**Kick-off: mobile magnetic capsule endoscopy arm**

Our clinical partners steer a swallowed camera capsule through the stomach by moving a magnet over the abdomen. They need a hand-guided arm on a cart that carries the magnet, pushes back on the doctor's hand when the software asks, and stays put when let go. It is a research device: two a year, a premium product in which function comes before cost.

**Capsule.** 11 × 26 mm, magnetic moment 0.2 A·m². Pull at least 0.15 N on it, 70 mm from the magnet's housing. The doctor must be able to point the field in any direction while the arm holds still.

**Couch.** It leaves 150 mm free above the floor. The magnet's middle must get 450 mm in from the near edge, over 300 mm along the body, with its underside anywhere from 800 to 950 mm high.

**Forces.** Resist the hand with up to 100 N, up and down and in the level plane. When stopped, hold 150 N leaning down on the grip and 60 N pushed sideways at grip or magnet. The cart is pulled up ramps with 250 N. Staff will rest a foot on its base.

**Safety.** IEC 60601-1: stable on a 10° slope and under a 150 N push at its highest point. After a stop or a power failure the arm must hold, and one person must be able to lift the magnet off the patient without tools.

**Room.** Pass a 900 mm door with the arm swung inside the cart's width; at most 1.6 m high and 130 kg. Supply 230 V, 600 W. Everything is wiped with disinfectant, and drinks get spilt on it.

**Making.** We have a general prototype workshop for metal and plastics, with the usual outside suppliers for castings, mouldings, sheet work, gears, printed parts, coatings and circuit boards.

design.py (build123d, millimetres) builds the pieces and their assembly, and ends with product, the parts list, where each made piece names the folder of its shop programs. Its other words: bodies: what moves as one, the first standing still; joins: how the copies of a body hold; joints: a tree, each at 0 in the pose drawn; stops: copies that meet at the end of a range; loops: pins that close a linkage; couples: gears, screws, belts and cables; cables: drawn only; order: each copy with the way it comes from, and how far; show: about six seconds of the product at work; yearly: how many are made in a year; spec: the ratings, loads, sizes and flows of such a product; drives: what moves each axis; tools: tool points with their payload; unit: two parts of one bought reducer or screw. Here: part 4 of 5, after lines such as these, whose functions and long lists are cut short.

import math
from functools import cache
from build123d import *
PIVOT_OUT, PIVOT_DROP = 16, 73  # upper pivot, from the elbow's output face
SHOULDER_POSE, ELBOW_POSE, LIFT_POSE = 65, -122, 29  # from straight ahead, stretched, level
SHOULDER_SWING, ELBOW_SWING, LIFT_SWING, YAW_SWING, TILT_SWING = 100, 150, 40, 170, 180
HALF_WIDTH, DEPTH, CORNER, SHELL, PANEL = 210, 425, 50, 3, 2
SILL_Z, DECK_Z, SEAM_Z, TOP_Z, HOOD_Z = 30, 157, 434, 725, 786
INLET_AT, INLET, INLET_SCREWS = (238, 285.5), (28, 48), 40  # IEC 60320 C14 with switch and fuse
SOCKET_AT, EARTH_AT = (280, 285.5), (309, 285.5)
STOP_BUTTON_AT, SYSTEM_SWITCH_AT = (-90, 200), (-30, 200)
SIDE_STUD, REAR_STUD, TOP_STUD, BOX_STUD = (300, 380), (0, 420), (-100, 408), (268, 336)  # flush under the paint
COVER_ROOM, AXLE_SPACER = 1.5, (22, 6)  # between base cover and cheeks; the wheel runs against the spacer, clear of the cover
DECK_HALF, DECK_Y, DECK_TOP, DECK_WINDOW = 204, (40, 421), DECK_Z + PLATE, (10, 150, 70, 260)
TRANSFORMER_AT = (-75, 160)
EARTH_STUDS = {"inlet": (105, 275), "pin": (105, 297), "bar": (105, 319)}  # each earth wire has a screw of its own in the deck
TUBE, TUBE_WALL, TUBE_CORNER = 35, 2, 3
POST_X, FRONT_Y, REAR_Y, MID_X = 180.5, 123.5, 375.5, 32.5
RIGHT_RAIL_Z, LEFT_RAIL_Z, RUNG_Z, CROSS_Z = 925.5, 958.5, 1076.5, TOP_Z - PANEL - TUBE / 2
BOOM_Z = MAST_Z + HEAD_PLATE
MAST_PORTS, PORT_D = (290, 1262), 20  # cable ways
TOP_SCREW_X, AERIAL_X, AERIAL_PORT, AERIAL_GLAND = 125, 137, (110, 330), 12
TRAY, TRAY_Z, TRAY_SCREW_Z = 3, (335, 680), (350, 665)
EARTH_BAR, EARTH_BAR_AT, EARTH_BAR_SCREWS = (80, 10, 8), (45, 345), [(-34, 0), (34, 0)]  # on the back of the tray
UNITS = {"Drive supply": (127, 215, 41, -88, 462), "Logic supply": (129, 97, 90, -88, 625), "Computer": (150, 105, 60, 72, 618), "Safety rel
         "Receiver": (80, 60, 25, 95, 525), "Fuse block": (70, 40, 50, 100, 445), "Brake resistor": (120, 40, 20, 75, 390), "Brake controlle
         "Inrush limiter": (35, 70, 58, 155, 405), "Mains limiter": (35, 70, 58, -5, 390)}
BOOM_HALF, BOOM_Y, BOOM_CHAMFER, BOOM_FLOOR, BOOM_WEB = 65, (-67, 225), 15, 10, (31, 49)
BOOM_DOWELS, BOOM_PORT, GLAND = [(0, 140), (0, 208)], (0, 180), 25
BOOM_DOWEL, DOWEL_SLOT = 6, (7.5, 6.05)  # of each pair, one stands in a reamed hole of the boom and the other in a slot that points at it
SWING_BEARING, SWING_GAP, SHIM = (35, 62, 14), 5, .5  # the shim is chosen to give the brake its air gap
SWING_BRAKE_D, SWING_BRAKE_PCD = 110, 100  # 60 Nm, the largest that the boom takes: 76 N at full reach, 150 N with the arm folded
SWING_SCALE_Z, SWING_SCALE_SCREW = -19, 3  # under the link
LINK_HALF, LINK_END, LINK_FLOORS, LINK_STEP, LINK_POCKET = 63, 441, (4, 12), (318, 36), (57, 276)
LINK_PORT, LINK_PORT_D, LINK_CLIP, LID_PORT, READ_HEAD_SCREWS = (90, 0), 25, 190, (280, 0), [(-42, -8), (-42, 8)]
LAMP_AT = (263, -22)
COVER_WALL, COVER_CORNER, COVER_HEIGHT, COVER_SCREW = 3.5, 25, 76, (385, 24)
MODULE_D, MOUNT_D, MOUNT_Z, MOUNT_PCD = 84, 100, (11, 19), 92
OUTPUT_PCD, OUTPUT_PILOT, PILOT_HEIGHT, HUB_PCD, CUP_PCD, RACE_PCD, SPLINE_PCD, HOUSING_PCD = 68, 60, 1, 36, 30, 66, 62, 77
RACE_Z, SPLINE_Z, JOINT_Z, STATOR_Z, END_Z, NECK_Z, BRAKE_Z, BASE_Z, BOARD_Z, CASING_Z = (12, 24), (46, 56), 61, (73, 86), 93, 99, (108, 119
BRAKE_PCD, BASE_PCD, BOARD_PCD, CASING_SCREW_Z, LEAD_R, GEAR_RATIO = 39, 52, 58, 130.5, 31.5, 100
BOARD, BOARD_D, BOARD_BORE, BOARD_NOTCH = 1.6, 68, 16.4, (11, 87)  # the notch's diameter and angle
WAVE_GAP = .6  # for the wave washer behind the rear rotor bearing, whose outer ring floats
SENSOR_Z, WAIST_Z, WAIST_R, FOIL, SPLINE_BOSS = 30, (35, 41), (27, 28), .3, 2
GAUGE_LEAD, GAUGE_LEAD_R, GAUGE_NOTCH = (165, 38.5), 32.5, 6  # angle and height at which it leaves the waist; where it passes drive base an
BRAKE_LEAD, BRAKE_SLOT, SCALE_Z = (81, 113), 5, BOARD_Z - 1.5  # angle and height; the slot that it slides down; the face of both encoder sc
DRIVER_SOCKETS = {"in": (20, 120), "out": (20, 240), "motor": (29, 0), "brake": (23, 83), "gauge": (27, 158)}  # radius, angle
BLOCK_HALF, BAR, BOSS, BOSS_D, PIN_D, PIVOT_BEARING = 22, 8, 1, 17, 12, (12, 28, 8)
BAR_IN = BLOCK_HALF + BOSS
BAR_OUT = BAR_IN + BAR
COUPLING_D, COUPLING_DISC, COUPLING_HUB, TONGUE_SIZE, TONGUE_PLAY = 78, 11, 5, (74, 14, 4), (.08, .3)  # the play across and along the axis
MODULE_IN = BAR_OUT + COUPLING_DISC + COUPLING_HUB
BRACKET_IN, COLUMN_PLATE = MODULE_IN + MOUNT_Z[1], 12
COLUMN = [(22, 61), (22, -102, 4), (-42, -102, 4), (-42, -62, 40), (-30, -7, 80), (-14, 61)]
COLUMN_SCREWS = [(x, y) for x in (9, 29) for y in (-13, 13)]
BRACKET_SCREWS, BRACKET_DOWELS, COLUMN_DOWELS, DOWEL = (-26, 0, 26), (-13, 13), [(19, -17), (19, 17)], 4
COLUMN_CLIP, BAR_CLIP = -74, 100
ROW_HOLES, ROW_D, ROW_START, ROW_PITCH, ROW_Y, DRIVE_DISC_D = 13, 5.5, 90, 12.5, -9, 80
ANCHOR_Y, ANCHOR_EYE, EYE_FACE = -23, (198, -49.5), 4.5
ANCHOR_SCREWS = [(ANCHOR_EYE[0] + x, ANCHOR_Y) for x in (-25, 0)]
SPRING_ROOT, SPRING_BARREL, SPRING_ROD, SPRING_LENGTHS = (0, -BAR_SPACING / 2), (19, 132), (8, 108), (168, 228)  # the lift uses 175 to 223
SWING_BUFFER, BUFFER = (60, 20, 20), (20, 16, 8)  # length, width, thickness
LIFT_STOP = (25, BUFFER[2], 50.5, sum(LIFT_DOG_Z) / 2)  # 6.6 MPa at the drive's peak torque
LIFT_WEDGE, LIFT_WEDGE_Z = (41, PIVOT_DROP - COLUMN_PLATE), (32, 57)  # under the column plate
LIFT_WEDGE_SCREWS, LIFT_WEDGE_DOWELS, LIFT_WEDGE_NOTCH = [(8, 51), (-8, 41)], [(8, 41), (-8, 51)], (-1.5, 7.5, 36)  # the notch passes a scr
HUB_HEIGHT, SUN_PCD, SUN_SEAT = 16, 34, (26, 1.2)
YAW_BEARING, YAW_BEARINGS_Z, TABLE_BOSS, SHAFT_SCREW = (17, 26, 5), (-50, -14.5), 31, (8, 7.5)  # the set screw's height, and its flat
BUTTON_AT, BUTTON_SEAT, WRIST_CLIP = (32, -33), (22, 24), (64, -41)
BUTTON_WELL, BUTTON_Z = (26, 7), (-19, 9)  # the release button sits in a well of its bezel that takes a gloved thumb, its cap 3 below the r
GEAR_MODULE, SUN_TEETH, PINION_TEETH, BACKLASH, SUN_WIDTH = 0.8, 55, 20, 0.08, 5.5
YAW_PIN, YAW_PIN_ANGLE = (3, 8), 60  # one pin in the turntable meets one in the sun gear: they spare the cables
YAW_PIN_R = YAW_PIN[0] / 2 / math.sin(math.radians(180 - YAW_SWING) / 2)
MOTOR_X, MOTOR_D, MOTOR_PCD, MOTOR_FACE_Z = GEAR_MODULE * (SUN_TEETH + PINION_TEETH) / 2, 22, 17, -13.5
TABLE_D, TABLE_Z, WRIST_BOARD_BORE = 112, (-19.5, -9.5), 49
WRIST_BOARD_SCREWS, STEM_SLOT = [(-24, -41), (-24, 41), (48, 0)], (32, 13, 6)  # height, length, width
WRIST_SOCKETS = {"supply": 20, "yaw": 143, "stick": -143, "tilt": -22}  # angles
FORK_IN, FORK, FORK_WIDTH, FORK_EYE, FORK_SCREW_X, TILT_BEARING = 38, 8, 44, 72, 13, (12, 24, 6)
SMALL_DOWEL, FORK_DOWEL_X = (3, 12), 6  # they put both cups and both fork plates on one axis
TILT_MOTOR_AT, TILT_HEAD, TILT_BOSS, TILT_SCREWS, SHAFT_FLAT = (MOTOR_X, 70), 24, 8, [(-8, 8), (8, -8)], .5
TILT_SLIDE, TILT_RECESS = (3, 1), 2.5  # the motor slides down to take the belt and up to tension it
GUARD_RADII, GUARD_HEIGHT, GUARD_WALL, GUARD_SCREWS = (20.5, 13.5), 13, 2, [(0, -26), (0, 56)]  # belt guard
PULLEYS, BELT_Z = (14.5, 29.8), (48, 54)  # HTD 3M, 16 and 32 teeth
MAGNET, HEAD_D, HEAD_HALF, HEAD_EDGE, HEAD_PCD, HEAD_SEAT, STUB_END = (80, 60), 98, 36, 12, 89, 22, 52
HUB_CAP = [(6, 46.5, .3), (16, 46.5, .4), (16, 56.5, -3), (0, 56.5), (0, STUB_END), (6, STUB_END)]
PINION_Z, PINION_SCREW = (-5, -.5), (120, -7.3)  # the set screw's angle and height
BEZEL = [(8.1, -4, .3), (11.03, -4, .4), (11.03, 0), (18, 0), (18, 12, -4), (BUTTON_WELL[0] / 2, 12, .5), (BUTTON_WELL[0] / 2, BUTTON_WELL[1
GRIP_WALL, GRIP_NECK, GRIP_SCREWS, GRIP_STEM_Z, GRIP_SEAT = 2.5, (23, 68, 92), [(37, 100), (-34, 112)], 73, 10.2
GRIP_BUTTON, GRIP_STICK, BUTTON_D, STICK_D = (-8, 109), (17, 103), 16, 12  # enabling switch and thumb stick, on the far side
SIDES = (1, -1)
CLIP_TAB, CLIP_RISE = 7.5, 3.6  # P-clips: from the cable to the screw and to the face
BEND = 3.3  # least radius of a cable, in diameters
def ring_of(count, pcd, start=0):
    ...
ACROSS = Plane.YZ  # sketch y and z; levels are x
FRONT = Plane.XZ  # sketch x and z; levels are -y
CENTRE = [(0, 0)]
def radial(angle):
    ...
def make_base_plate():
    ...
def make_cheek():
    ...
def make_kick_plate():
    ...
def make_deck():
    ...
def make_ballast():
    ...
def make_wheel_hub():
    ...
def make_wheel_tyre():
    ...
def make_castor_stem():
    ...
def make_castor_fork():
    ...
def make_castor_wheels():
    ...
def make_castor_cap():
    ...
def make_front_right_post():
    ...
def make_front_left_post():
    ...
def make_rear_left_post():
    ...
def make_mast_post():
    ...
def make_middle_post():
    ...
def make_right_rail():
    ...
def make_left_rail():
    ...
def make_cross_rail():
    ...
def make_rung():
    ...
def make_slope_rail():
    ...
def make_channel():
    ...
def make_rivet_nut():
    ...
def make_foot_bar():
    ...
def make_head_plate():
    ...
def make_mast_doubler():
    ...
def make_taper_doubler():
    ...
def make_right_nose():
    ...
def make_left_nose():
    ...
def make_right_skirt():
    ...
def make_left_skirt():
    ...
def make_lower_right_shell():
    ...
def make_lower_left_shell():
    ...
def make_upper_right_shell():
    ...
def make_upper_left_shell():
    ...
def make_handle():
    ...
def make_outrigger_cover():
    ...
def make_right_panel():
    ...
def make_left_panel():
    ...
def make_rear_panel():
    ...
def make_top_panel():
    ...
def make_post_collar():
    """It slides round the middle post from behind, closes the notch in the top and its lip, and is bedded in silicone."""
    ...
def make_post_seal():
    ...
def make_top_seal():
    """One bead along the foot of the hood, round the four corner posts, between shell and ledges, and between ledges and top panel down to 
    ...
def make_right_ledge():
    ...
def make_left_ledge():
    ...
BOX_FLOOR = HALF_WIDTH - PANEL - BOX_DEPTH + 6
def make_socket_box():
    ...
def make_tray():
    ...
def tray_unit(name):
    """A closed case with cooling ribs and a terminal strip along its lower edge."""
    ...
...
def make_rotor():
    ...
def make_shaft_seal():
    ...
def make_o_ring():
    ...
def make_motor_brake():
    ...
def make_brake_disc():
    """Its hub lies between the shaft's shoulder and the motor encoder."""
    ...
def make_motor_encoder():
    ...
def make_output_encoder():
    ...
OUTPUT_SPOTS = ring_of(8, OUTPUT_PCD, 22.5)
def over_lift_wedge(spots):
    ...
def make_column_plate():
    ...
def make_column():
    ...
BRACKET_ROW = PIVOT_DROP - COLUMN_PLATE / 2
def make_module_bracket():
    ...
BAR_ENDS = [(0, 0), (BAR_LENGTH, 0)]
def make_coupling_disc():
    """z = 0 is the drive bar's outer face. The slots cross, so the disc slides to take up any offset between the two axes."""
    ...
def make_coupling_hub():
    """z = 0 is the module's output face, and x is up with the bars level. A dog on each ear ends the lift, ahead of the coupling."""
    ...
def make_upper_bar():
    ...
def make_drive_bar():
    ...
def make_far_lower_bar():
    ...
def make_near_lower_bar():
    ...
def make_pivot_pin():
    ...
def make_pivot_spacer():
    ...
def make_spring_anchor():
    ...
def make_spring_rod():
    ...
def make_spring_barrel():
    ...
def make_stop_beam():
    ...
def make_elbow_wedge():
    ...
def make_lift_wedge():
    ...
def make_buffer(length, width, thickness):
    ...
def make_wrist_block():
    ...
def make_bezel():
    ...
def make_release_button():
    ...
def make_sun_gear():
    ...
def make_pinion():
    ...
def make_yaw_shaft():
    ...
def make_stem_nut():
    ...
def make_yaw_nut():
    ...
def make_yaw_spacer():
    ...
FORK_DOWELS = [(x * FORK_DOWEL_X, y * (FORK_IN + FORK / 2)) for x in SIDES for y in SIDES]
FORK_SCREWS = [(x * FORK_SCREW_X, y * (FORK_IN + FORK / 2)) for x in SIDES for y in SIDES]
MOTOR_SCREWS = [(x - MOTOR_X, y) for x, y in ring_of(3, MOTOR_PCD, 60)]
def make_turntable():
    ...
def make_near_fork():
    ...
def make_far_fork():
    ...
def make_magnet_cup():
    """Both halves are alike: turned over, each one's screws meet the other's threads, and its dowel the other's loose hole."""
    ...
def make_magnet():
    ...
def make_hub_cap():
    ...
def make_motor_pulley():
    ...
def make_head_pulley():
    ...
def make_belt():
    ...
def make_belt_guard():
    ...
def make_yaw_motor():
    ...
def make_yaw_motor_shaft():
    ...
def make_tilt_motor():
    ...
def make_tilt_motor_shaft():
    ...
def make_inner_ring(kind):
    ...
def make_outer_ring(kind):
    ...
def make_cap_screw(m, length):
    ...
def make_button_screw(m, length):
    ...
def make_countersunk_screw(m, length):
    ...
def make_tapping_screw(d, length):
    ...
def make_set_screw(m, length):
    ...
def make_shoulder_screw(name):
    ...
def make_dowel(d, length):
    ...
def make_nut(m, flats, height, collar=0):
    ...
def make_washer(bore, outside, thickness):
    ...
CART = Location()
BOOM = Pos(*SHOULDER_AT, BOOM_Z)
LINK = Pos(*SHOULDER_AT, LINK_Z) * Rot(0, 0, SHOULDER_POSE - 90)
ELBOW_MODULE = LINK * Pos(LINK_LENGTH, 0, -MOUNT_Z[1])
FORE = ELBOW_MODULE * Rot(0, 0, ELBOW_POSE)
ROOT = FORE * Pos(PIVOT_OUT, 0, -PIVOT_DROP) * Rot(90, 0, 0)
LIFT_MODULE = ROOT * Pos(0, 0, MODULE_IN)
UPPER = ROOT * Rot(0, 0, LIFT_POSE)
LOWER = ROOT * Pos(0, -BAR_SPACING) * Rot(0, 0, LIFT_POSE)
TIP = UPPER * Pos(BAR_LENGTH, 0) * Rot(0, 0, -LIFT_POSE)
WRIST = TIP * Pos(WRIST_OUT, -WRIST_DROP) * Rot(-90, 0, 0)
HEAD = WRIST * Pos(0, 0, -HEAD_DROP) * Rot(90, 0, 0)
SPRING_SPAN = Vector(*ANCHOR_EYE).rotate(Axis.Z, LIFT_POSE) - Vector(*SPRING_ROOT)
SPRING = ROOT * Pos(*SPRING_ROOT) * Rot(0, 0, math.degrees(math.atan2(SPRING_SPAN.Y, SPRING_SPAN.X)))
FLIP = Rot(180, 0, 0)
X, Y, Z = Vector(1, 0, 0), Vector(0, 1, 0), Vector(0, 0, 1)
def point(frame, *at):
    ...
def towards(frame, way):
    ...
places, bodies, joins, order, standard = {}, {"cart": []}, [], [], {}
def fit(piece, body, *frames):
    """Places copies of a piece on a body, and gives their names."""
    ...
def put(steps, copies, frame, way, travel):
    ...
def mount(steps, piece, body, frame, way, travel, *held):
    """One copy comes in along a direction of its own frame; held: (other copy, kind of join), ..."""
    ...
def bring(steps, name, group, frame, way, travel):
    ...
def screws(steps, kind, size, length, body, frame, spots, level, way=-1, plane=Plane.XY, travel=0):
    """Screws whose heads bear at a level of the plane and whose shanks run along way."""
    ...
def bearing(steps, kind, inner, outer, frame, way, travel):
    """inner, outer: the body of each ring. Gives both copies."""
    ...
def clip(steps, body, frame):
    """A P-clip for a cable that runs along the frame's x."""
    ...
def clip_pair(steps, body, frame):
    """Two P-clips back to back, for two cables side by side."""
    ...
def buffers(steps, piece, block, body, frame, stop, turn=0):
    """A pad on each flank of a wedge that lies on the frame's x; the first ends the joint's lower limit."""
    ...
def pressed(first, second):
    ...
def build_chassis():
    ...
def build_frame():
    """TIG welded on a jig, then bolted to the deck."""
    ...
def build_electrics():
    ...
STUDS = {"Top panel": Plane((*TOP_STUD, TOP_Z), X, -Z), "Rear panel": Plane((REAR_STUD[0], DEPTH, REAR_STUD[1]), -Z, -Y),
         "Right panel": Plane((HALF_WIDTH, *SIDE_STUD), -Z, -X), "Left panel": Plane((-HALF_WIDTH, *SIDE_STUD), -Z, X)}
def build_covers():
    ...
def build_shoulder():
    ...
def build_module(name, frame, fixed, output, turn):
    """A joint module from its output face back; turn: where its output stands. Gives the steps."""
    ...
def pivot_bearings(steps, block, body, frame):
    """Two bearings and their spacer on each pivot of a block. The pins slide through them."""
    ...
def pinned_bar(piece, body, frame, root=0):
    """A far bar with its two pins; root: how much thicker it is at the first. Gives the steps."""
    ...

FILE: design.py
def build_forearm():
    bring(order, "elbow module", build_module("elbow", ELBOW_MODULE, "upper link", "column", ELBOW_POSE), CART, -Z, 170)
    screws(order, "Cap", 4, 16, "upper link", ELBOW_MODULE, ring_of(6, MOUNT_PCD), MOUNT_Z[0], 1)
    mount(order, "Elbow cover", "upper link", LINK, Z, 160)
    for side in SIDES:
        screws(order, "Button", 3, 10, "upper link", LINK, [COVER_SCREW], side * (LINK_HALF + COVER_WALL), -side, FRONT)
    steps = []
    column = mount(steps, "Column", "column", ROOT, Z, 0)
    pivot_bearings(steps, column, "column", ROOT)
    for x, y in COLUMN_DOWELS:
        mount(steps, "Dowel", "column", FORE * Pos(x, y, -COLUMN_PLATE - 8), Z, 20, (column, "press"))
    clip_pair(steps, "column", ROOT * Plane((COLUMN[2][0], COLUMN_CLIP, 0), Y, -X).location)
    plate = mount(steps, "Column plate", "column", FORE, Z, 20)
    screws(steps, "Cap", 5, 16, "column", FORE, COLUMN_SCREWS, -5.5)
    for x in BRACKET_DOWELS:
        mount(steps, "Dowel", "column", ROOT * Pos(x, BRACKET_ROW, BRACKET_IN - 8), Z, 20, (plate, "press"))
    upright = ROOT * Rot(0, 0, 90)
    block = mount(stop := [], "Lift wedge", "column", upright, Z, 0)
    for spot in LIFT_WEDGE_DOWELS:
        mount(stop, "Dowel", "column", upright * ACROSS.location * Pos(*spot, LIFT_WEDGE[1] - 8), Z, 20, (block, "press"))
    buffers(stop, "Buffer", block, "column", upright, LIFT_STOP, 90)
    bring(steps, "lift stop", stop, FORE, -Z, 20)
    screws(steps, "Cap", 5, 16, "column", FORE, over_lift_wedge(LIFT_WEDGE_SCREWS), -5.5)
    bring(order, "column", steps, CART, -Z, 30)
    screws(order, "Cap", 4, 20, "column", FORE, OUTPUT_SPOTS[1:3] + OUTPUT_SPOTS[5:7], -COLUMN_PLATE, 1, travel=190)  # up along the column's sides
    screws(order, "Cap", 4, 20, "column", FORE, OUTPUT_SPOTS[3:5], -COLUMN_PLATE, 1)
    steps = pinned_bar("Far lower bar", "lower bars", LOWER)
    clip(steps, "lower bars", LOWER * Pos(BAR_CLIP, ROW_Y, BAR_OUT))
    bring(order, "lower bar", steps, ROOT, Z, 60)
    bring(order, "drive bar", pinned_bar("Drive bar", "upper bars", UPPER, TONGUE_SIZE[2]), ROOT, Z, 60)
    mount(order, "Coupling disc", "upper bars", UPPER * Pos(0, 0, BAR_OUT), Z, 20)
    steps = []
    mount(steps, "Module bracket", "column", ROOT * Pos(0, 0, BRACKET_IN), Z, 0)
    bring(steps, "lift module", build_module("lift", LIFT_MODULE, "column", "upper bars", LIFT_POSE), ROOT, -Z, 160)
    screws(steps, "Cap", 4, 16, "column", LIFT_MODULE, ring_of(6, MOUNT_PCD), MOUNT_Z[0], 1)
    hub = UPPER * Pos(0, 0, MODULE_IN) * Rot(0, 0, 90)
    mount(steps, "Coupling hub", "upper bars", hub, -Z, 20)
    screws(steps, "Countersunk", 4, 12, "upper bars", hub, OUTPUT_SPOTS, -COUPLING_HUB, 1)
    bring(order, "lift drive", steps, ROOT, Z, 70)
    screws(order, "Cap", 5, 20, "column", ROOT, [(x, BRACKET_ROW) for x in BRACKET_SCREWS], BRACKET_IN + COLUMN_PLATE)
    mount(order, "Spring anchor", "upper bars", UPPER, -Z, 30)
    screws(order, "Countersunk", 5, 16, "upper bars", UPPER, ANCHOR_SCREWS, BAR_OUT)
    put(order, fit("Spring rod", "spring rod", SPRING) + fit("Spring barrel", "spring barrel", SPRING * Pos(SPRING_SPAN.length, 0) * Rot(0, 0, 180)), ROOT, -Z, 50)  # held short in a spring clamp
    mount(order, "Eye screw", "column", ROOT * Pos(*SPRING_ROOT, EYE_FACE) * FLIP, Z, 45)
    mount(order, "Eye screw", "upper bars", UPPER * Pos(*ANCHOR_EYE, EYE_FACE) * FLIP, Z, 45)
    steps = []
    block = mount(steps, "Wrist block", "wrist", TIP, Z, 0)
    pivot_bearings(steps, block, "wrist", TIP)
    mount(steps, "Yaw shaft", "wrist", WRIST, -Z, 110)
    screws(steps, "Set", 4, 12, "wrist", WRIST, [(0, SHAFT_SCREW[0])], SHAFT_SCREW[1] + 12, plane=FRONT)
    sun = mount(steps, "Sun gear", "wrist", WRIST, -Z, 70)
    mount(steps, "Yaw pin", "wrist", WRIST * Rot(0, 0, YAW_PIN_ANGLE) * Pos(-YAW_PIN_R, 0, TABLE_Z[1] + .3), -Z, 20, (sun, "press"))
    clip(steps, "wrist", TIP * Pos(*WRIST_CLIP, BLOCK_HALF))
    screws(steps, "Countersunk", 3, 20, "wrist", WRIST, ring_of(3, SUN_PCD, 60), HUB_HEIGHT)
    mount(steps, "Stem nut", "wrist", WRIST, Z, 90)
    button = TIP * Pos(*BUTTON_AT, -BLOCK_HALF) * FLIP
    mount(bezel := [], "Bezel", "wrist", button, Z, 0, (block, "press"))
    mount(bezel, "Release button", "wrist", button, Z, 40)
    mount(bezel, "Small ring nut", "wrist", button * Pos(0, 0, BEZEL[0][1]) * FLIP, Z, 25)
    bring(steps, "release button", bezel, button, Z, 30)
    bring(order, "wrist block", steps, ROOT, -Z, 70)
    mount(order, "Upper bar", "upper bars", UPPER * Pos(0, 0, -BAR_IN), -Z, 30)
    screws(order, "Countersunk", 5, 16, "upper bars", UPPER, BAR_ENDS + ANCHOR_SCREWS, -BAR_OUT, 1)
    mount(order, "Near lower bar", "lower bars", LOWER * Pos(0, 0, -BAR_IN), -Z, 30)
    screws(order, "Countersunk", 5, 16, "lower bars", LOWER, BAR_ENDS, -BAR_OUT, 1)


YAW_MOTOR = WRIST * Pos(-MOTOR_X, 0, 0)
TILT_MOTOR = HEAD * Pos(*TILT_MOTOR_AT, 0)


def build_head():
    head, table = [], []
    cup = mount(head, "Magnet cup", "head", HEAD, Z, 0)
    magnet = mount(head, "Magnet", "head", HEAD, -Z, 50, (cup, "glue"))
    dowel = Pos(0, HEAD_PCD / 2, -SMALL_DOWEL[1] / 2)
    mount(head, "Small dowel", "head", HEAD * dowel, -Z, 20, (cup, "press"))
    cup = mount(second := [], "Magnet cup", "head", HEAD * FLIP, Z, 0, (magnet, "glue"))
    mount(second, "Small dowel", "head", HEAD * FLIP * dowel, -Z, 20, (cup, "press"))
    bring(head, "second cup", second, HEAD, -Z, 50)
    for frame in (HEAD, HEAD * FLIP):
        screws(head, "Cap", 3, 30, "head", frame, ring_of(2, HEAD_PCD, 45), HEAD_SEAT, travel=50)
    for side, piece in zip(SIDES, ("Far fork", "Near fork")):
        _, outer = bearing(head, "6901", "head", "fork", HEAD * Rot(90 - 90 * side, 0, 0) * Pos(0, 0, FORK_IN), Z, 30)
        fork = mount(head, piece, "fork", HEAD * Pos(0, 0, side * FORK_IN), side * Z, 30, (outer, "press"))
        for x, y in FORK_DOWELS:
            if side * y < 0:
                mount(head, "Small dowel", "fork", WRIST * Pos(x, y, TABLE_Z[0] - SMALL_DOWEL[1] / 2), Z, 20, (fork, "press"))
    mount(head, "Hub cap", "head", HEAD * FLIP, Z, 20)
    screws(head, "Countersunk", 5, 12, "head", HEAD, CENTRE, -HUB_CAP[3][1], 1)
    motor = TILT_MOTOR * Pos(0, 0, FORK_IN)
    put(head, fit("Tilt motor", "fork", motor) + fit("Tilt motor shaft", "tilt motor", motor), HEAD, -Z, 25)
    put(head, fit("Motor washer", "fork", *[motor * Pos(x, y, FORK - TILT_RECESS) for x, y in TILT_SCREWS]), HEAD, Z, 15)
    screws(head, "Button", 3, 10, "fork", motor, TILT_SCREWS, FORK - TILT_RECESS + .5)
    for piece, body, frame, seat, length in (("Head pulley", "head", HEAD, 6, 4), ("Motor pulley", "tilt motor", TILT_MOTOR, 3 - SHAFT_FLAT, 3)):
        mount(head, piece, body, frame, Z, 20)
        screws(head, "Set", 3, length, body, frame, [(0, BELT_Z[0] + 2)], seat + length, plane=ACROSS)  # it ends below the roots of the teeth, clear of the belt
    head.append({"put": fit("Belt", "fork", HEAD), "in_place": "wound"})  # laid over the flanges with the motor slid down
    mount(head, "Belt guard", "fork", HEAD * Pos(0, 0, FORK_IN + FORK), Z, 20)
    screws(head, "Button", 3, 10, "fork", HEAD, GUARD_SCREWS, FORK_IN + FORK + SHELL)
    turntable = mount(table, "Turntable", "fork", WRIST, Z, 0)
    mount(table, "Yaw pin", "fork", WRIST * Rot(0, 0, YAW_PIN_ANGLE) * Pos(YAW_PIN_R, 0, -SUN_WIDTH - .3 - YAW_PIN[1]), Z, 20, (turntable, "press"))
    for z, way in zip(YAW_BEARINGS_Z, (-Z, Z)):
        _, outer = bearing(table, "6803", "wrist", "fork", WRIST * Pos(0, 0, z), way, 20)
        pressed(outer, turntable)
        if way.Z < 0:
            mount(table, "Yaw spacer", "wrist", WRIST * Pos(0, 0, z + YAW_BEARING[2]), Z, 50)
    motor = YAW_MOTOR * Pos(0, 0, MOTOR_FACE_Z)
    put(table, fit("Yaw motor", "fork", motor) + fit("Yaw motor shaft", "pinion", motor), WRIST, -Z, 30)
    screws(table, "Cap", 2, 8, "fork", WRIST, MOTOR_SCREWS, TABLE_Z[1])
    mount(table, "Pinion", "pinion", YAW_MOTOR, Z, 20)
    screws(table, "Set", 3, 4, "pinion", YAW_MOTOR, [(0, PINION_SCREW[1])], 2 - SHAFT_FLAT + 4, plane=radial(PINION_SCREW[0]))
    bring(order, "turntable", table, WRIST, -Z, 60)
    mount(order, "Yaw nut", "wrist", WRIST, -Z, 20)
    bring(order, "magnet head", head, WRIST, -Z, 130)
    screws(order, "Cap", 4, 14, "fork", WRIST, FORK_SCREWS, TABLE_Z[1] - 4.3)
    put(order, fit("Washer", "fork", *[WRIST * Pos(x, y, TABLE_Z[1]) for x, y in WRIST_BOARD_SCREWS]), WRIST, Z, 40)
    mount(order, "Wrist board", "fork", WRIST * Pos(0, 0, TABLE_Z[1] + .5), X, 120)
    screws(order, "Button", 3, 10, "fork", WRIST, WRIST_BOARD_SCREWS, TABLE_Z[1] + .5 + BOARD, travel=40)
    steps = []
    shell = mount(steps, "Far grip", "wrist", WRIST, Z, 0)
    for piece, spot in (("Enable button", GRIP_BUTTON), ("Thumb stick", GRIP_STICK)):
        mount(steps, piece, "wrist", WRIST * FRONT.location * Pos(*spot), Z, 30, (shell, "glue"))
    bring(order, "far grip", steps, WRIST, -Y, 30)
    mount(order, "Near grip", "wrist", WRIST, Y, 30)
    screws(order, "Tapping", 2.9, 13, "wrist", WRIST, GRIP_SCREWS, -6, 1, FRONT, 35)
    for side in SIDES:
        screws(order, "Button", 3, 6, "wrist", WRIST, [(0, GRIP_STEM_Z)], side * GRIP_SEAT, -side, FRONT, 25)


joints = []


def hinge(name, on, moves, frame, limits=None, **more):
    joints.append({"name": name, "type": "hinge", "on": on, "moves": moves, "at": point(frame, 0, 0, 0), "axis": towards(frame, Z), **({"range": limits} if limits else {}), **more})


def swing(limit, pose=0):
    return [-limit - pose, limit - pose]


hinge("shoulder", "cart", "upper link", LINK, swing(SHOULDER_SWING, SHOULDER_POSE), holds_by=["Swing brake-1", "Swing armature-1"])
# Each stop ends one axis, and within 75 degrees of elbow nothing else meets. Folded further, the lower bars and the head can reach the left rail (from about 80, swung left and lowered),
# the wrist the mast (from 130) and the raised bars the link (from 140). The computer holds all three angles against a model of cart and arm; 8 degrees before they meet it halts
# both drives and drops the shoulder's output of the brake controller. From 1 m/s at full reach, that brake stops the swing in 7 degrees.
hinge("elbow", "upper link", "column", FORE, swing(ELBOW_SWING, ELBOW_POSE), after={"shoulder": -SHOULDER_POSE})
hinge("lift", "column", "upper bars", ROOT, swing(LIFT_SWING, LIFT_POSE))
hinge("lower pivot", "column", "lower bars", LOWER)
hinge("level", "upper bars", "wrist", TIP)
hinge("spring eye", "column", "spring rod", SPRING)
joints.append({"name": "spring stroke", "type": "slide", "on": "spring rod", "moves": "spring barrel", "at": point(SPRING, SPRING_ROD[1], 0, 0), "axis": towards(SPRING, X),
               "range": [round(length - SPRING_SPAN.length, 2) for length in SPRING_LENGTHS]})
hinge("yaw", "wrist", "fork", WRIST, swing(YAW_SWING))
hinge("yaw motor", "fork", "pinion", YAW_MOTOR)
hinge("tilt", "fork", "head", HEAD, swing(TILT_SWING))
hinge("tilt motor", "fork", "tilt motor", TILT_MOTOR * Pos(0, 0, FORK_IN))
for build in (build_chassis, build_frame, build_electrics, build_covers, build_shoulder, build_forearm, build_head):
    build()


# ================================================================ cables
cables = []


def via(body, frame, *corners):
    """Corners of a cable's way on one body. A fourth number is the radius of that bend."""
    return [(body, (frame * Pos(*corner[:3])).position, max(corner[3:], default=0)) for corner in corners]


def polar(r, angle, z, *radius):
    return (r * math.cos(math.radians(angle)), r * math.sin(math.radians(angle)), z, *radius)


def cable(d, finish, way, cores=1):
    """One sheathed cable, or several cores side by side, with every corner rounded."""
    heads = [(b[1] - a[1]).normalized() for a, b in zip(way, way[1:])]
    through, spread = [(way[0][0], way[0][1], heads[0])], d / 2 / math.sin(math.pi / cores) if cores > 1 else 0
    for (body, corner, radius), before, after in zip(way[1:], heads, heads[1:]):
        back = max(radius, BEND * d + spread) * math.tan(math.radians(before.get_angle(after) / 2))
        through += [(body, corner - before * back, before), (body, corner + after * back, after)] if back > .5 else [(body, corner, after)]
    through.append((way[-1][0], way[-1][1], heads[-1]))
    for core in range(cores):
        aside, last, points = heads[0].cross(heads[1]).normalized().rotate(Axis((0, 0, 0), heads[0]), 360 * core / cores), heads[0], []
        for body, at, head in through:
            aside, last = aside - (last + head) * aside.dot(head) / (1 + last.dot(head)), head
            points.append([body, [round(v, 2) for v in at + aside * spread], [round(v, 4) for v in head]])
        cables.append({"d": d, "finish": finish, "through": points})


def cart(*corners):
    return via("cart", CART, *corners)


def terminal(name, across, level):
    """From a unit's terminal strip down to a level."""
    wide, high, deep, x, z = UNITS[name]
    y = REAR_Y - TUBE / 2 - TRAY - deep + 4
    return cart((x + across, y, z - high / 2 + 12), (x + across, y, level))


def jumper(d, finish, first, first_at, second, second_at, level):
    cable(d, finish, terminal(first, first_at, level) + terminal(second, second_at, level)[::-1])


def earth_bar(way, level):
    """From a way of the earth bar down to a level."""
    x, y = EARTH_BAR_AT[0] + 10 * way, REAR_Y - TUBE / 2 + EARTH_BAR[2] / 2
    return cart((x, y, EARTH_BAR_AT[1] - EARTH_BAR[1] / 2), (x, y, level))


def panel_lug(name, length):
    """Straight out of a panel's ring terminal."""
    return via("cart", STUDS[name].location, (16, 0, PANEL + 2.5), (16 + length, 0, PANEL + 2.5))


def deck_lug(name, level):
    """Out of a ring terminal on the deck and up to a level."""
    x, y = EARTH_STUDS[name]
    return cart((x + 16, y, DECK_TOP + 2.5), (x + 35, y, DECK_TOP + 2.5), (x + 35, y, level))


def winding(angle, level):
    """From the transformer's top up to a level."""
    return via("cart", Pos(*TRANSFORMER_AT, 0), polar(61, angle, DECK_TOP + 70), polar(61, angle, level))


def up_the_mast(side, rise):
    """Into the mast post's lower port, out of its upper one and up through the boom's gland; side and rise: its place in the bundle."""
    (low, high), y = MAST_PORTS, REAR_Y + side
    return cart((125, y, low + rise), (POST_X + 2 - rise, y, low + rise), (POST_X + 2 - rise, y, high - rise), (140, y, high - rise)) + via(
        "cart", BOOM, *[(-rise, BOOM_PORT[1] + side, z) for z in (high - rise - BOOM_Z, 45 + 1.5 * side)])


def down_the_spindle(x, y):
    return via("cart", BOOM, (x, 80, 66), (x, y, 66), (x, y, 40))


def under_the_link(x, y, drop):
    """Out of the spindle's lower end; x and y as the link stands."""
    return via("cart", LINK, (x, y, SWING_SCALE_Z), (x, y, *drop))


def along_the_link(side):
    """One of the two arm cables: under the shoulder, in at the link's port, through its clip and out at the lid."""
    y, lane = side * TWIN, side * CLIP_RISE
    return under_the_link(0, y, (-48, 24)) + via("upper link", LINK, (LINK_PORT[0], y, -48, 30), (LINK_PORT[0], y, 34), (LINK_CLIP - 35, lane, FLOOR_RUN, 30),
                                                 (LID_PORT[0], lane, FLOOR_RUN, 30), (LID_PORT[0], lane, 84))


def through_the_tube(frame, fixed, output, turn, r, angle, top):
    """Down a module's cable tube, in which the leads twist with the joint."""
    return via(fixed, frame, polar(r, angle, top), polar(r, angle, 150), polar(r, angle + turn / 2, 85)) + via(output, frame, polar(r, angle + turn, 20))


def down_the_column(side, end):
    """One of the two arm cables: from above the elbow module to below its clip on the back of the column."""
    lane = side * CLIP_RISE
    return through_the_tube(ELBOW_MODULE, "upper link", "column", ELBOW_POSE, TWIN, side * 90, CASING_Z[1] + 17) + via(
        "column", FORE, (0, side * TWIN, 3), (-22, lane, -40, 60), (COLUMN_RUN, lane, -110, 60), (COLUMN_RUN, lane, end))


def socket_on(body, frame, name, *corners):
    """Corners (radius from the socket's pins, z) in line with a socket of a driver board."""
    r, angle = DRIVER_SOCKETS[name]
    return via(body, frame, *[polar(r + out, angle, z) for out, z in corners])


def to_the_rim(name, drop):
    """Up past the turntable's rim and into a socket of the wrist board."""
    angle, level = WRIST_SOCKETS[name], TABLE_Z[1] + 4.4
    return via("fork", WRIST, polar(TABLE_D / 2 + 4, angle, drop, 13), polar(TABLE_D / 2 + 12, angle, level), polar(TABLE_D / 2 - 1, angle, level))


JACKET, GREY, RED, ORANGE, EARTH = "#1c1c1e rubber", "#8d8f90 plastic", "#c0283a plastic", "#b4501a plastic", "#9ab52a plastic"
FLOOR_RUN, COLUMN_RUN, BAR_RUN, WRIST_RUN = LINK_FLOORS[0] + CLIP_RISE, PIVOT_OUT + COLUMN[2][0] - CLIP_RISE, BAR_OUT + CLIP_RISE, BLOCK_HALF + CLIP_RISE  # through the clips
INLET_BACK, PLUG_Z, CHAIN_Z, MOUTH, TWIN = BOX_FLOOR - 32, BOARD_Z + BOARD + 7.5, BOARD_Z + BOARD + 3.8, 12.4, 2.9
# Rails
#   230 V 2.6 A: switched and fused inlet, mains limiter, isolation transformer, both supplies. The limiter keeps the toroid's switch-on surge off the inlet's fuses and switch
#   Earth: from the inlet straight to its own screw in the deck. Two more screws serve the equipotential pin and the earth bar, and the bar the four panels and,
#     through the bare tray, supplies and frame.
#   48 V 10 A: drive supply, safety relay, inrush limiter, fuse block with the braking chopper. The relay closes on 10 ohm, so the boards' 233 uF draw 4.8 A and are full in 12 ms.
#     T6.3A: module cable to elbow and lift (4 A peak each, two cores and contacts a pole). T1.6A: wrist cable (1 A peak).
#   24 V 4 A, regulated, kept up by the logic supply's battery: computer, receiver, safety relay. T0.5A: the logic of all three boards, so that no axis loses its position at a stop.
#     The system switch works the supply's remote input. Switched off, or after 5 minutes without mains (0.13 of its 1.2 Ah), the supply has the computer shut down, by two more cores
#     of its lead, and parts the battery from the load. Switching on starts it again, also from the battery alone.
#   Brakes, 24 V 1.6 A, T2A: from the fuse block to the brake controller. Its three outputs are the shoulder brake, the modules' brake line, and their release line.
#   On each driver board 12 V 0.6 A from 48 V; on the wrist board 24 V 2 A from 48 V; on all of them 5 V and 3.3 V from whichever of the two rails is live.
# Arm cables
#   Module cable, 10 cores: 48 V twice, ground three times, 24 V, brake line, release line, CAN pair. A wire loop with 120 ohm in the lift's second socket ends the bus there
#   Wrist cable, 13 cores: 48 V, ground, 24 V and CAN pair for the board, four for the enabling switch, four for the release button. It parts at the yaw shaft.
# Loads and inputs
#   Elbow and lift motor (7 A peak): the bridge on the module's driver board, J3 (8.5 A a contact), by the motor lead.
#   Shoulder brake (1.05 A): its own output of the brake controller, by its own lead. Elbow and lift brake (0.25 A): the brake line and a switch on the module's driver board, J4, by the brake lead.
#     An output is on only while the safety relay is closed and the computer asks for it, with a heartbeat every 10 ms; so a stalled computer closes all three brakes.
#     At a driver's fault, a silent bus or a blown fuse, that driver drops its own brake and the computer both outputs. While the thumb stick aims the magnet, the shoulder is held and the drives stay live.
#   Motor and output encoder of each module: read by two chips under its driver board. Torque gauge: its amplifier, J5, by the gauge lead.
#   Yaw and tilt motor (0.9 A peak) with their encoders: a bridge each on the wrist board, J2 and J3, by the orange leads.
#   The tilt finds its zero by a Hall sensor on the wrist board, the yaw by a reflex sensor there that sees the wrist block's edge.
#   Thumb stick, which aims the magnet in yaw and tilt: wrist board, J4, by a lead down the yaw shaft.
#   Enabling switch and stop button: in series in both channels of the safety relay. Letting go of the grip, squeezing it hard or pressing the stop
#     cuts 48 V and both brake outputs, whatever the computer asks, so that the drives are dead and all three brakes close.
#   Release button: its make and break contact go to two test-pulsed inputs of the brake controller, and carry no brake current. Pressed anew, with both changing within 0.5 s, it turns on all
#     three outputs while it is held, for 10 s at most: with the drives dead, also after a stop or without mains. A stuck contact or a short locks it out, and pressing the stop button ends it.
#     The gas spring bears the head, and a hand lifts it away.
#   Shoulder encoder and lamp: computer, by their own leads.
cable(7, JACKET, cart((INLET_BACK, INLET_AT[0], INLET_AT[1] + 8), (110, INLET_AT[0], INLET_AT[1] + 8)) + terminal("Mains limiter", 8, INLET_AT[1] + 8)[::-1])
cable(7, JACKET, terminal("Mains limiter", -8, 300) + winding(17, 300)[::-1])
cable(6, JACKET, winding(100, 300) + terminal("Drive supply", -52, 300)[::-1])
cable(6, JACKET, winding(130, 285) + terminal("Logic supply", -40, 285)[::-1])
cable(3, EARTH, deck_lug("inlet", 215) + cart((120, INLET_AT[0], 240), (120, INLET_AT[0], INLET_AT[1] - 15), (INLET_BACK, INLET_AT[0], INLET_AT[1] - 15)))
cable(3, EARTH, deck_lug("pin", 200) + cart((BOX_FLOOR - 16, EARTH_AT[0], 230), (BOX_FLOOR - 16, EARTH_AT[0], EARTH_AT[1] - 16)))
cable(3, EARTH, deck_lug("bar", 220) + earth_bar(1, 250)[::-1])
cable(2.5, EARTH, earth_bar(2, 270) + cart((150, 340, 260), (150, SIDE_STUD[0] + 45, 345)) + panel_lug("Right panel", 14)[::-1])
cable(2.5, EARTH, earth_bar(-2, 315) + cart((-150, 345, 315)) + panel_lug("Left panel", 45)[::-1])
cable(2.5, EARTH, earth_bar(0, 300) + panel_lug("Rear panel", 104)[::-1])
cable(2.5, EARTH, earth_bar(-1, 322) + cart((-50, 385, 322), (-50, TOP_STUD[1], 650)) + panel_lug("Top panel", 34)[::-1])
jumper(6, RED, "Drive supply", 51, "Safety relay", -15, 330)
jumper(6, RED, "Safety relay", 5, "Inrush limiter", -6, 345)
jumper(6, RED, "Inrush limiter", 10, "Fuse block", 25, 340)
jumper(4, RED, "Fuse block", -7, "Brake resistor", -40, 350)
jumper(5, GREY, "Safety relay", 11, "Fuse block", -14, 385)
jumper(4, GREY, "Logic supply", 29, "Fuse block", -29, 405)
jumper(4, GREY, "Logic supply", 58, "Safety relay", -1, 385)
jumper(5, GREY, "Logic supply", 36, "Computer", -65, 545)
jumper(3, GREY, "Safety relay", -6, "Computer", -8, 425)
jumper(4, GREY, "Receiver", -20, "Computer", 0, 478)
jumper(3, GREY, "Safety relay", 16, "Brake controller", -8, 385)
jumper(3, GREY, "Computer", 58, "Brake controller", -2, 435)
jumper(6, GREY, "Brake controller", 3, "Fuse block", 17, 400)
cable(4, GREY, cart((*STOP_BUTTON_AT, TOP_Z - 45), (*STOP_BUTTON_AT, 430), (0, 200, 430)) + terminal("Safety relay", -10, 430)[::-1])
cable(4, GREY, cart((*SYSTEM_SWITCH_AT, TOP_Z - 45), (*SYSTEM_SWITCH_AT, 550)) + terminal("Logic supply", 15, 550)[::-1])
cable(5, GREY, cart((BOX_FLOOR - 28, *SOCKET_AT), (120, *SOCKET_AT)) + terminal("Computer", 36, 340)[::-1])
cable(3.5, "#6b655c plastic", cart((AERIAL_X, REAR_Y - 8, RUNG_Z - TUBE / 2 - 4), (AERIAL_X - 4, REAR_Y - 10, 1035, 40), (64, 352, 945, 160), (*AERIAL_PORT, 780, 200), (*AERIAL_PORT, 700),
                                   (110, 275, 690), (110, 275, 475)) + terminal("Receiver", 22, 475)[::-1])
cable(5, JACKET, terminal("Fuse block", -1, MAST_PORTS[0] + 1) + up_the_mast(2.6, 1) + down_the_spindle(TWIN, 0) + along_the_link(1) + via(
    "upper link", LINK, (LID_PORT[0] + 6, 50, 108)) + socket_on("upper link", ELBOW_MODULE, "in", (55, CHAIN_Z), (MOUTH, CHAIN_Z)))
cable(5, JACKET, socket_on("upper link", ELBOW_MODULE, "out", (MOUTH, CHAIN_Z), (36, CHAIN_Z), (36, CASING_Z[1] + 17)) + down_the_column(-1, -173) + via(
    "column", ROOT, (-58, -75, 100, 40)) + socket_on("column", LIFT_MODULE, "in", (60, CHAIN_Z), (MOUTH, CHAIN_Z)))
cable(1, JACKET, socket_on("column", LIFT_MODULE, "out", (MOUTH - 5, CHAIN_Z + 1.5), (MOUTH + 14, CHAIN_Z + 4), (MOUTH + 14, CHAIN_Z - 4), (MOUTH - 5, CHAIN_Z - 1.5)))
cable(5, JACKET, terminal("Fuse block", 10, MAST_PORTS[0] + 1) + up_the_mast(-2.6, 1) + down_the_spindle(-TWIN, 0) + along_the_link(-1) + via(
    "upper link", ELBOW_MODULE, (-44, 0, 135), (-44, TWIN, CASING_Z[1] + 17)) + down_the_column(1, -179) + via("column", ROOT, (COLUMN_RUN - PIVOT_OUT, -106, 38)) + via(
    "lower bars", LOWER, (60, ROW_Y, BAR_RUN, 40), (140, ROW_Y, BAR_RUN, 40), (188, -44, 35, 45), (275, -5, 36, 60)) + via(
    "wrist", TIP, (-10, -58, 40, 25), (26, -48, 36), (WRIST_CLIP[0] - 14, WRIST_CLIP[1], WRIST_RUN), (WRIST_CLIP[0] + 13, WRIST_CLIP[1], WRIST_RUN)) + via(
    "wrist", WRIST, (0, -38, STEM_SLOT[0] + 1), (0, -7, STEM_SLOT[0] + 1)))
cable(4, GREY, terminal("Brake controller", 10, 350) + cart((135, 325, 325), (125, 340, MAST_PORTS[0] - 3.7)) + up_the_mast(-2.2, -3.7) + via(
    "cart", BOOM, (8, 80, 60), (0, SWING_BRAKE_PCD / 2, 64), (0, SWING_BRAKE_PCD / 2, BOOM_WEB[0])))
cable(4, GREY, terminal("Computer", 45, MAST_PORTS[0] - 3.7) + up_the_mast(2.2, -3.7) + down_the_spindle(-7.5, 0) + under_the_link(-5.5, 0, (-42, 14)) + via(
    "upper link", LINK, (-42, 0, -42, 14), (-42, 0, -5)))
cable(1.3, GREY, terminal("Computer", 62, MAST_PORTS[0] + 22) + up_the_mast(0, 5) + down_the_spindle(7, 0) + under_the_link(5, 0, (-40, 18)) + via(
    "upper link", LINK, (LINK_PORT[0] - 4, -7, -40, 24), (LINK_PORT[0] - 4, -7, 28), (220, LAMP_AT[1], 34), (*LAMP_AT, 34), (*LAMP_AT, 20)), cores=2)
for frame, fixed in ((ELBOW_MODULE, "upper link"), (LIFT_MODULE, "column")):
    cable(1.5, RED, via(fixed, frame, (0, LEAD_R, STATOR_Z[1] + 3), (0, LEAD_R, 153), polar(LEAD_R, 60, 153), polar(LEAD_R, 60, CASING_Z[1] + 3)) + socket_on(
        fixed, frame, "motor", (0, CASING_Z[1] + 3), (0, BOARD_Z + BOARD + 10)), cores=3)  # out at one notch of the casing and into its socket at the next
    cable(.9, "white plastic", via(fixed, frame, polar(23, *BRAKE_LEAD), polar(LEAD_R, *BRAKE_LEAD), polar(LEAD_R, BRAKE_LEAD[0], PLUG_Z)) + socket_on(fixed, frame, "brake", (0, PLUG_Z)), cores=2)
    gauge_way = ((WAIST_R[1] + FOIL, GAUGE_LEAD[1]), (HOUSING_PCD / 2, GAUGE_LEAD[1]), (HOUSING_PCD / 2, NECK_Z + 6), (GAUGE_LEAD_R, BASE_Z[0] - 6), (GAUGE_LEAD_R, PLUG_Z))
    cable(.8, "white plastic", via(fixed, frame, *[polar(r, GAUGE_LEAD[0], z) for r, z in gauge_way]) + socket_on(fixed, frame, "gauge", (0, PLUG_Z)), cores=4)
# The yaw shaft stands still, so nothing moves at its slot. Two leads hang from its lower end to the turntable's rim, and twist in its bore as the head turns.
cable(1, JACKET, via("wrist", WRIST, (0, -7, STEM_SLOT[0]), (0, -1.4, STEM_SLOT[0]), (0, -1.4, 15)) + via("fork", WRIST, (0, -1.4, -68, 8)) + to_the_rim("supply", -68), cores=5)
cable(.9, ORANGE, via("wrist", WRIST, (GRIP_STICK[0], -4, GRIP_STICK[1]), (GRIP_STICK[0], 4, GRIP_STICK[1]), (0, 1.8, GRIP_STICK[1]), (0, 1.8, 15)) + via(
    "fork", WRIST, (0, 1.8, -64, 6), (-22, -22, -64)) + to_the_rim("stick", -60), cores=4)
cable(1, GREY, via("wrist", WRIST, (GRIP_BUTTON[0], -2, GRIP_BUTTON[1]), (GRIP_BUTTON[0], 5, GRIP_BUTTON[1]), (0, -1.6, 97), (0, -1.6, STEM_SLOT[0] + 2.5), (0, -7, STEM_SLOT[0] + 2.5)), cores=4)
cable(1, RED, via("wrist", TIP, (*BUTTON_AT, -BLOCK_HALF - BUTTON_Z[0]), (*BUTTON_AT, 30), (62, -22, 32, 12)) + via("wrist", WRIST, (0, -30, STEM_SLOT[0] - 4, 12), (0, -7, STEM_SLOT[0] - 2.8)), cores=4)
cable(3, ORANGE, via("fork", YAW_MOTOR, polar(MOTOR_D / 2, 125, -76)) + to_the_rim("yaw", -76))
cable(3, ORANGE, via("fork", WRIST, (MOTOR_X + MOTOR_D / 2, TILT_HEAD / 2 - FORK_IN, -48)) + to_the_rim("tilt", -48))


def placed(name, piece):
    return [place * piece for place in places[name]]


if __name__ == "__main__":
    assembly = Compound(children=[
        *placed("Base plate", make_base_plate()),  # Base plate
        *placed("Kick plate", make_kick_plate()),  # Kick plate
        *placed("Cheek", make_cheek()),  # Cheek
        *placed("Deck", make_deck()),  # Deck
        *placed("Ballast", make_ballast()),  # Ballast
        *placed("Countersunk screw M10x50", make_countersunk_screw(10, 50)),  # Countersunk screw M10x50
        *placed("Castor stem", make_castor_stem()),  # Castor stem
        *placed("Castor fork", make_castor_fork()),  # Castor fork
        *placed("Castor wheels", make_castor_wheels()),  # Castor wheels
        *placed("Castor cap", make_castor_cap()),  # Castor cap
        *placed("Foot bar", make_foot_bar()),  # Foot bar
        *placed("Front right post", make_front_right_post()),  # Front right post
        *placed("Mast post", make_mast_post()),  # Mast post

        *placed("Right rail", make_right_rail()),  # Right rail
        *placed("Cross rail", make_cross_rail()),  # Cross rail
        *placed("Rung", make_rung()),  # Rung
        *placed("Middle post", make_middle_post()),  # Middle post
        *placed("Slope rail", make_slope_rail()),  # Slope rail
        *placed("Front left post", make_front_left_post()),  # Front left post
        *placed("Rear left post", make_rear_left_post()),  # Rear left post
        *placed("Left rail", make_left_rail()),  # Left rail
        *placed("Channel", make_channel()),  # Channel
        *placed("Mast doubler", make_mast_doubler()),  # Mast doubler
        *placed("Taper doubler", make_taper_doubler()),  # Taper doubler
        *placed("Head plate", make_head_plate()),  # Head plate
        *placed("Rivet nut", make_rivet_nut()),  # Rivet nut
        *placed("Cap screw M8x20", make_cap_screw(8, 20)),  # Cap screw M8x20
        *placed("Transformer", make_transformer()),  # Transformer
        *placed("Cap screw M8x80", make_cap_screw(8, 80)),  # Cap screw M8x80
        *placed("Earth lug", make_earth_lug(6)),  # Earth lug
        *placed("Toothed washer", make_washer(6.4, 11, .7)),  # Toothed washer
        *placed("Cap screw M6x12", make_cap_screw(6, 12)),  # Cap screw M6x12
        *placed("Mast grommet", make_grommet(PORT_D, TUBE_WALL)),  # Mast grommet
        *placed("Aerial", make_aerial()),  # Aerial
        *placed("Tray", make_tray()),  # Tray
        *placed("Drive supply", tray_unit("Drive supply")),  # Drive supply
        *placed("Button screw M4x8", make_button_screw(4, 8)),  # Button screw M4x8
        *placed("Logic supply", tray_unit("Logic supply")),  # Logic supply
        *placed("Computer", tray_unit("Computer")),  # Computer
        *placed("Safety relay", tray_unit("Safety relay")),  # Safety relay
        *placed("Receiver", tray_unit("Receiver")),  # Receiver
        *placed("Fuse block", tray_unit("Fuse block")),  # Fuse block
        *placed("Brake resistor", tray_unit("Brake resistor")),  # Brake resistor
        *placed("Brake controller", tray_unit("Brake controller")),  # Brake controller
        *placed("Inrush limiter", tray_unit("Inrush limiter")),  # Inrush limiter
        *placed("Mains limiter", tray_unit("Mains limiter")),  # Mains limiter
        *placed("Earth bar", make_earth_bar()),  # Earth bar
        *placed("Button screw M4x10", make_button_screw(4, 10)),  # Button screw M4x10
        *placed("Top panel", make_top_panel()),  # Top panel
        *placed("Stud", make_stud()),  # Stud
        *placed("Panel lug", make_earth_lug(4)),  # Panel lug
        *placed("Stud nut", make_nut(4, 7, 3.2, 1.8)),  # Stud nut
        *placed("Post collar", make_post_collar()),  # Post collar
        *placed("Post seal", make_post_seal()),  # Post seal
        *placed("Aerial gland", make_aerial_gland()),  # Aerial gland
        *placed("Aerial gland nut", make_ring_nut(AERIAL_GLAND)),  # Aerial gland nut
        *placed("Stop button", make_stop_button()),  # Stop button
        *placed("System switch", make_system_switch()),  # System switch
        *placed("Ring nut", make_ring_nut(22)),  # Ring nut
        *placed("Right nose", make_right_nose()),  # Right nose
        *placed("Left nose", make_left_nose()),  # Left nose
        *placed("Right skirt", make_right_skirt()),  # Right skirt
        *placed("Left skirt", make_left_skirt()),  # Left skirt
        *placed("Lower right shell", make_lower_right_shell()),  # Lower right shell
        *placed("Lower left shell", make_lower_left_shell()),  # Lower left shell
        *placed("Upper right shell", make_upper_right_shell()),  # Upper right shell
        *placed("Upper left shell", make_upper_left_shell()),  # Upper left shell
        *placed("Handle", make_handle()),  # Handle
        *placed("Tapping screw 4.8x32", make_tapping_screw(4.8, 32)),  # Tapping screw 4.8x32
        *placed("Socket box", make_socket_box()),  # Socket box
        *placed("Inlet", make_inlet()),  # Inlet
        *placed("Tapping screw 2.9x9.5", make_tapping_screw(2.9, 9.5)),  # Tapping screw 2.9x9.5
        *placed("Network socket", make_network_socket()),  # Network socket
        *placed("Earth pin", make_earth_pin()),  # Earth pin
        *placed("Large washer", make_washer(6.4, 18, 1.6)),  # Large washer
        *placed("Nut", make_nut(6, 10, 5.2)),  # Nut
        *placed("Right panel", make_right_panel()),  # Right panel
        *placed("Left panel", make_left_panel()),  # Left panel
        *placed("Tapping screw 3.5x9.5", make_tapping_screw(3.5, 9.5)),  # Tapping screw 3.5x9.5
        *placed("Right ledge", make_right_ledge()),  # Right ledge
        *placed("Outrigger cover", make_outrigger_cover()),  # Outrigger cover
        *placed("Tapping screw 3.5x22", make_tapping_screw(3.5, 22)),  # Tapping screw 3.5x22
        *placed("Axle spacer", make_washer(16.1, *AXLE_SPACER)),  # Axle spacer
        *placed("Wheel hub", make_wheel_hub()),  # Wheel hub
        *placed("Wheel tyre", make_wheel_tyre()),  # Wheel tyre
        *placed("Axle", make_shoulder_screw("Axle")),  # Axle
        *placed("Left ledge", make_left_ledge()),  # Left ledge
        *placed("Top seal", make_top_seal()),  # Top seal
        *placed("Rear panel", make_rear_panel()),  # Rear panel
        *placed("Boom dowel", make_dowel(BOOM_DOWEL, 16)),  # Boom dowel
        *placed("Boom", make_boom()),  # Boom
        *placed("Spindle", make_spindle()),  # Spindle
        *placed("Cap screw M5x20", make_cap_screw(5, 20)),  # Cap screw M5x20
        *placed("Swing brake", make_swing_brake()),  # Swing brake
        *placed("Cap screw M5x25", make_cap_screw(5, 25)),  # Cap screw M5x25
        *placed("Stop beam", make_stop_beam()),  # Stop beam
        *placed("Swing buffer", make_buffer(*SWING_BUFFER)),  # Swing buffer
        *placed("Cap screw M8x25", make_cap_screw(8, 25)),  # Cap screw M8x25
        *placed("Gland", make_gland()),  # Gland
        *placed("Gland nut", make_ring_nut(GLAND)),  # Gland nut
        *placed("Upper link", make_upper_link()),  # Upper link
        *placed("Bearing 7007 inner", make_inner_ring("7007")),  # Bearing 7007 inner
        *placed("Bearing 7007 outer", make_outer_ring("7007")),  # Bearing 7007 outer
        *placed("Swing spacer", make_swing_spacer()),  # Swing spacer
        *placed("Shim", make_washer(35.1, 45, SHIM)),  # Shim
        *placed("Armature spring", make_armature_spring()),  # Armature spring
        *placed("Swing armature", make_swing_armature()),  # Swing armature
        *placed("Cap screw M5x12", make_cap_screw(5, 12)),  # Cap screw M5x12
        *placed("Elbow wedge", make_elbow_wedge()),  # Elbow wedge
        *placed("Buffer", make_buffer(*BUFFER)),  # Buffer
        *placed("Lamp", make_lamp()),  # Lamp
        *placed("Small ring nut", make_ring_nut(16)),  # Small ring nut
        *placed("Link grommet", make_grommet(LINK_PORT_D, LINK_FLOORS[0])),  # Link grommet
        *placed("Cable clip", make_cable_clip()),  # Cable clip
        *placed("Button screw M3x6", make_button_screw(3, 6)),  # Button screw M3x6
        *placed("Link lid", make_link_lid()),  # Link lid
        *placed("Locknut", make_locknut()),  # Locknut
        *placed("Swing scale", make_swing_scale()),  # Swing scale
        *placed("Set screw M3x6", make_set_screw(3, 6)),  # Set screw M3x6
        *placed("Read head", make_read_head()),  # Read head
        *placed("Cap screw M3x10", make_cap_screw(3, 10)),  # Cap screw M3x10
        *placed("Boom lid", make_boom_lid()),  # Boom lid
        *placed("Gear housing", make_gear_housing()),  # Gear housing
        *placed("Roller inner ring", make_roller_inner_ring()),  # Roller inner ring
        *placed("Roller outer ring", make_roller_outer_ring()),  # Roller outer ring
        *placed("Cap screw M3x8", make_cap_screw(3, 8)),  # Cap screw M3x8
        *placed("Flexspline", make_flexspline()),  # Flexspline
        *placed("Cap screw M4x14", make_cap_screw(4, 14)),  # Cap screw M4x14
        *placed("Circular spline", make_circular_spline()),  # Circular spline
        *placed("Cap screw M3x12", make_cap_screw(3, 12)),  # Cap screw M3x12
        *placed("Motor housing", make_motor_housing()),  # Motor housing
        *placed("Shaft seal", make_shaft_seal()),  # Shaft seal
        *placed("Bearing 6805 inner", make_inner_ring("6805")),  # Bearing 6805 inner
        *placed("Bearing 6805 outer", make_outer_ring("6805")),  # Bearing 6805 outer
        *placed("Stator", make_stator()),  # Stator
        *placed("Rotor shaft", make_rotor_shaft()),  # Rotor shaft
        *placed("Rotor", make_rotor()),  # Rotor
        *placed("Wave generator", make_wave_generator()),  # Wave generator
        *placed("O-ring", make_o_ring()),  # O-ring
        *placed("Wave washer", make_washer(30, 36.6, WAVE_GAP)),  # Wave washer
        *placed("Brake housing", make_brake_housing()),  # Brake housing
        *placed("Cap screw M3x45", make_cap_screw(3, 45)),  # Cap screw M3x45
        *placed("Motor brake", make_motor_brake()),  # Motor brake
        *placed("Brake disc", make_brake_disc()),  # Brake disc
        *placed("Cap screw M2.5x16", make_cap_screw(2.5, 16)),  # Cap screw M2.5x16
        *placed("Drive base", make_drive_base()),  # Drive base
        *placed("Lead sleeve", make_lead_sleeve()),  # Lead sleeve
        *placed("Gauge bush", make_gauge_bush()),  # Gauge bush
        *placed("Countersunk screw M3x16", make_countersunk_screw(3, 16)),  # Countersunk screw M3x16
        *placed("Motor encoder", make_motor_encoder()),  # Motor encoder
        *placed("Torque flange", make_torque_flange()),  # Torque flange
        *placed("Gauge foil", make_gauge_foil()),  # Gauge foil
        *placed("Output flange", make_output_flange()),  # Output flange
        *placed("Cable tube", make_cable_tube()),  # Cable tube
        *placed("Circlip", make_circlip()),  # Circlip
        *placed("Output encoder", make_output_encoder()),  # Output encoder
        *placed("Board spacer", make_board_spacer()),  # Board spacer
        *placed("Driver board", make_driver_board()),  # Driver board
        *placed("Cap screw M3x14", make_cap_screw(3, 14)),  # Cap screw M3x14
        *placed("Drive casing", make_drive_casing()),  # Drive casing
        *placed("Bearing 6802 inner", make_inner_ring("6802")),  # Bearing 6802 inner
        *placed("Bearing 6802 outer", make_outer_ring("6802")),  # Bearing 6802 outer
        *placed("Countersunk screw M3x8", make_countersunk_screw(3, 8)),  # Countersunk screw M3x8
        *placed("Cap screw M4x16", make_cap_screw(4, 16)),  # Cap screw M4x16
        *placed("Elbow cover", make_elbow_cover()),  # Elbow cover
        *placed("Button screw M3x10", make_button_screw(3, 10)),  # Button screw M3x10
        *placed("Column", make_column()),  # Column
        *placed("Bearing 6001 inner", make_inner_ring("6001")),  # Bearing 6001 inner
        *placed("Bearing 6001 outer", make_outer_ring("6001")),  # Bearing 6001 outer
        *placed("Pivot spacer", make_pivot_spacer()),  # Pivot spacer
        *placed("Dowel", make_dowel(DOWEL, 16)),  # Dowel
        *placed("Column plate", make_column_plate()),  # Column plate
        *placed("Lift wedge", make_lift_wedge()),  # Lift wedge
        *placed("Cap screw M5x16", make_cap_screw(5, 16)),  # Cap screw M5x16
        *placed("Cap screw M4x20", make_cap_screw(4, 20)),  # Cap screw M4x20
        *placed("Far lower bar", make_far_lower_bar()),  # Far lower bar
        *placed("Pivot pin", make_pivot_pin()),  # Pivot pin
        *placed("Countersunk screw M5x16", make_countersunk_screw(5, 16)),  # Countersunk screw M5x16
        *placed("Module bracket", make_module_bracket()),  # Module bracket
        *placed("Drive bar", make_drive_bar()),  # Drive bar
        *placed("Countersunk screw M5x20", make_countersunk_screw(5, 20)),  # Countersunk screw M5x20
        *placed("Coupling disc", make_coupling_disc()),  # Coupling disc
        *placed("Coupling hub", make_coupling_hub()),  # Coupling hub
        *placed("Countersunk screw M4x12", make_countersunk_screw(4, 12)),  # Countersunk screw M4x12
        *placed("Spring anchor", make_spring_anchor()),  # Spring anchor
        *placed("Spring rod", make_spring_rod()),  # Spring rod
        *placed("Spring barrel", make_spring_barrel()),  # Spring barrel
        *placed("Eye screw", make_shoulder_screw("Eye screw")),  # Eye screw
        *placed("Wrist block", make_wrist_block()),  # Wrist block
        *placed("Bearing 6803 inner", make_inner_ring("6803")),  # Bearing 6803 inner
        *placed("Bearing 6803 outer", make_outer_ring("6803")),  # Bearing 6803 outer
        *placed("Yaw spacer", make_yaw_spacer()),  # Yaw spacer
        *placed("Sun gear", make_sun_gear()),  # Sun gear
        *placed("Yaw pin", make_dowel(*YAW_PIN)),  # Yaw pin
        *placed("Countersunk screw M3x20", make_countersunk_screw(3, 20)),  # Countersunk screw M3x20
        *placed("Bezel", make_bezel()),  # Bezel
        *placed("Release button", make_release_button()),  # Release button
        *placed("Upper bar", make_upper_bar()),  # Upper bar
        *placed("Near lower bar", make_near_lower_bar()),  # Near lower bar
        *placed("Magnet cup", make_magnet_cup()),  # Magnet cup
        *placed("Magnet", make_magnet()),  # Magnet
        *placed("Small dowel", make_dowel(*SMALL_DOWEL)),  # Small dowel
        *placed("Cap screw M3x30", make_cap_screw(3, 30)),  # Cap screw M3x30
        *placed("Bearing 6901 inner", make_inner_ring("6901")),  # Bearing 6901 inner
        *placed("Bearing 6901 outer", make_outer_ring("6901")),  # Bearing 6901 outer
        *placed("Far fork", make_far_fork()),  # Far fork
        *placed("Near fork", make_near_fork()),  # Near fork
        *placed("Hub cap", make_hub_cap()),  # Hub cap
        *placed("Countersunk screw M5x12", make_countersunk_screw(5, 12)),  # Countersunk screw M5x12
        *placed("Tilt motor", make_tilt_motor()),  # Tilt motor
        *placed("Tilt motor shaft", make_tilt_motor_shaft()),  # Tilt motor shaft
        *placed("Motor washer", make_washer(3.2, 7, .5)),  # Motor washer
        *placed("Head pulley", make_head_pulley()),  # Head pulley
        *placed("Set screw M3x4", make_set_screw(3, 4)),  # Set screw M3x4
        *placed("Set screw M3x3", make_set_screw(3, 3)),  # Set screw M3x3
        *placed("Motor pulley", make_motor_pulley()),  # Motor pulley
        *placed("Belt", make_belt()),  # Belt
        *placed("Belt guard", make_belt_guard()),  # Belt guard
        *placed("Turntable", make_turntable()),  # Turntable
        *placed("Yaw shaft", make_yaw_shaft()),  # Yaw shaft
        *placed("Set screw M4x12", make_set_screw(4, 12)),  # Set screw M4x12
        *placed("Yaw nut", make_yaw_nut()),  # Yaw nut
        *placed("Yaw motor", make_yaw_motor()),  # Yaw motor
        *placed("Yaw motor shaft", make_yaw_motor_shaft()),  # Yaw motor shaft
        *placed("Cap screw M2x8", make_cap_screw(2, 8)),  # Cap screw M2x8
        *placed("Pinion", make_pinion()),  # Pinion
        *placed("Stem nut", make_stem_nut()),  # Stem nut
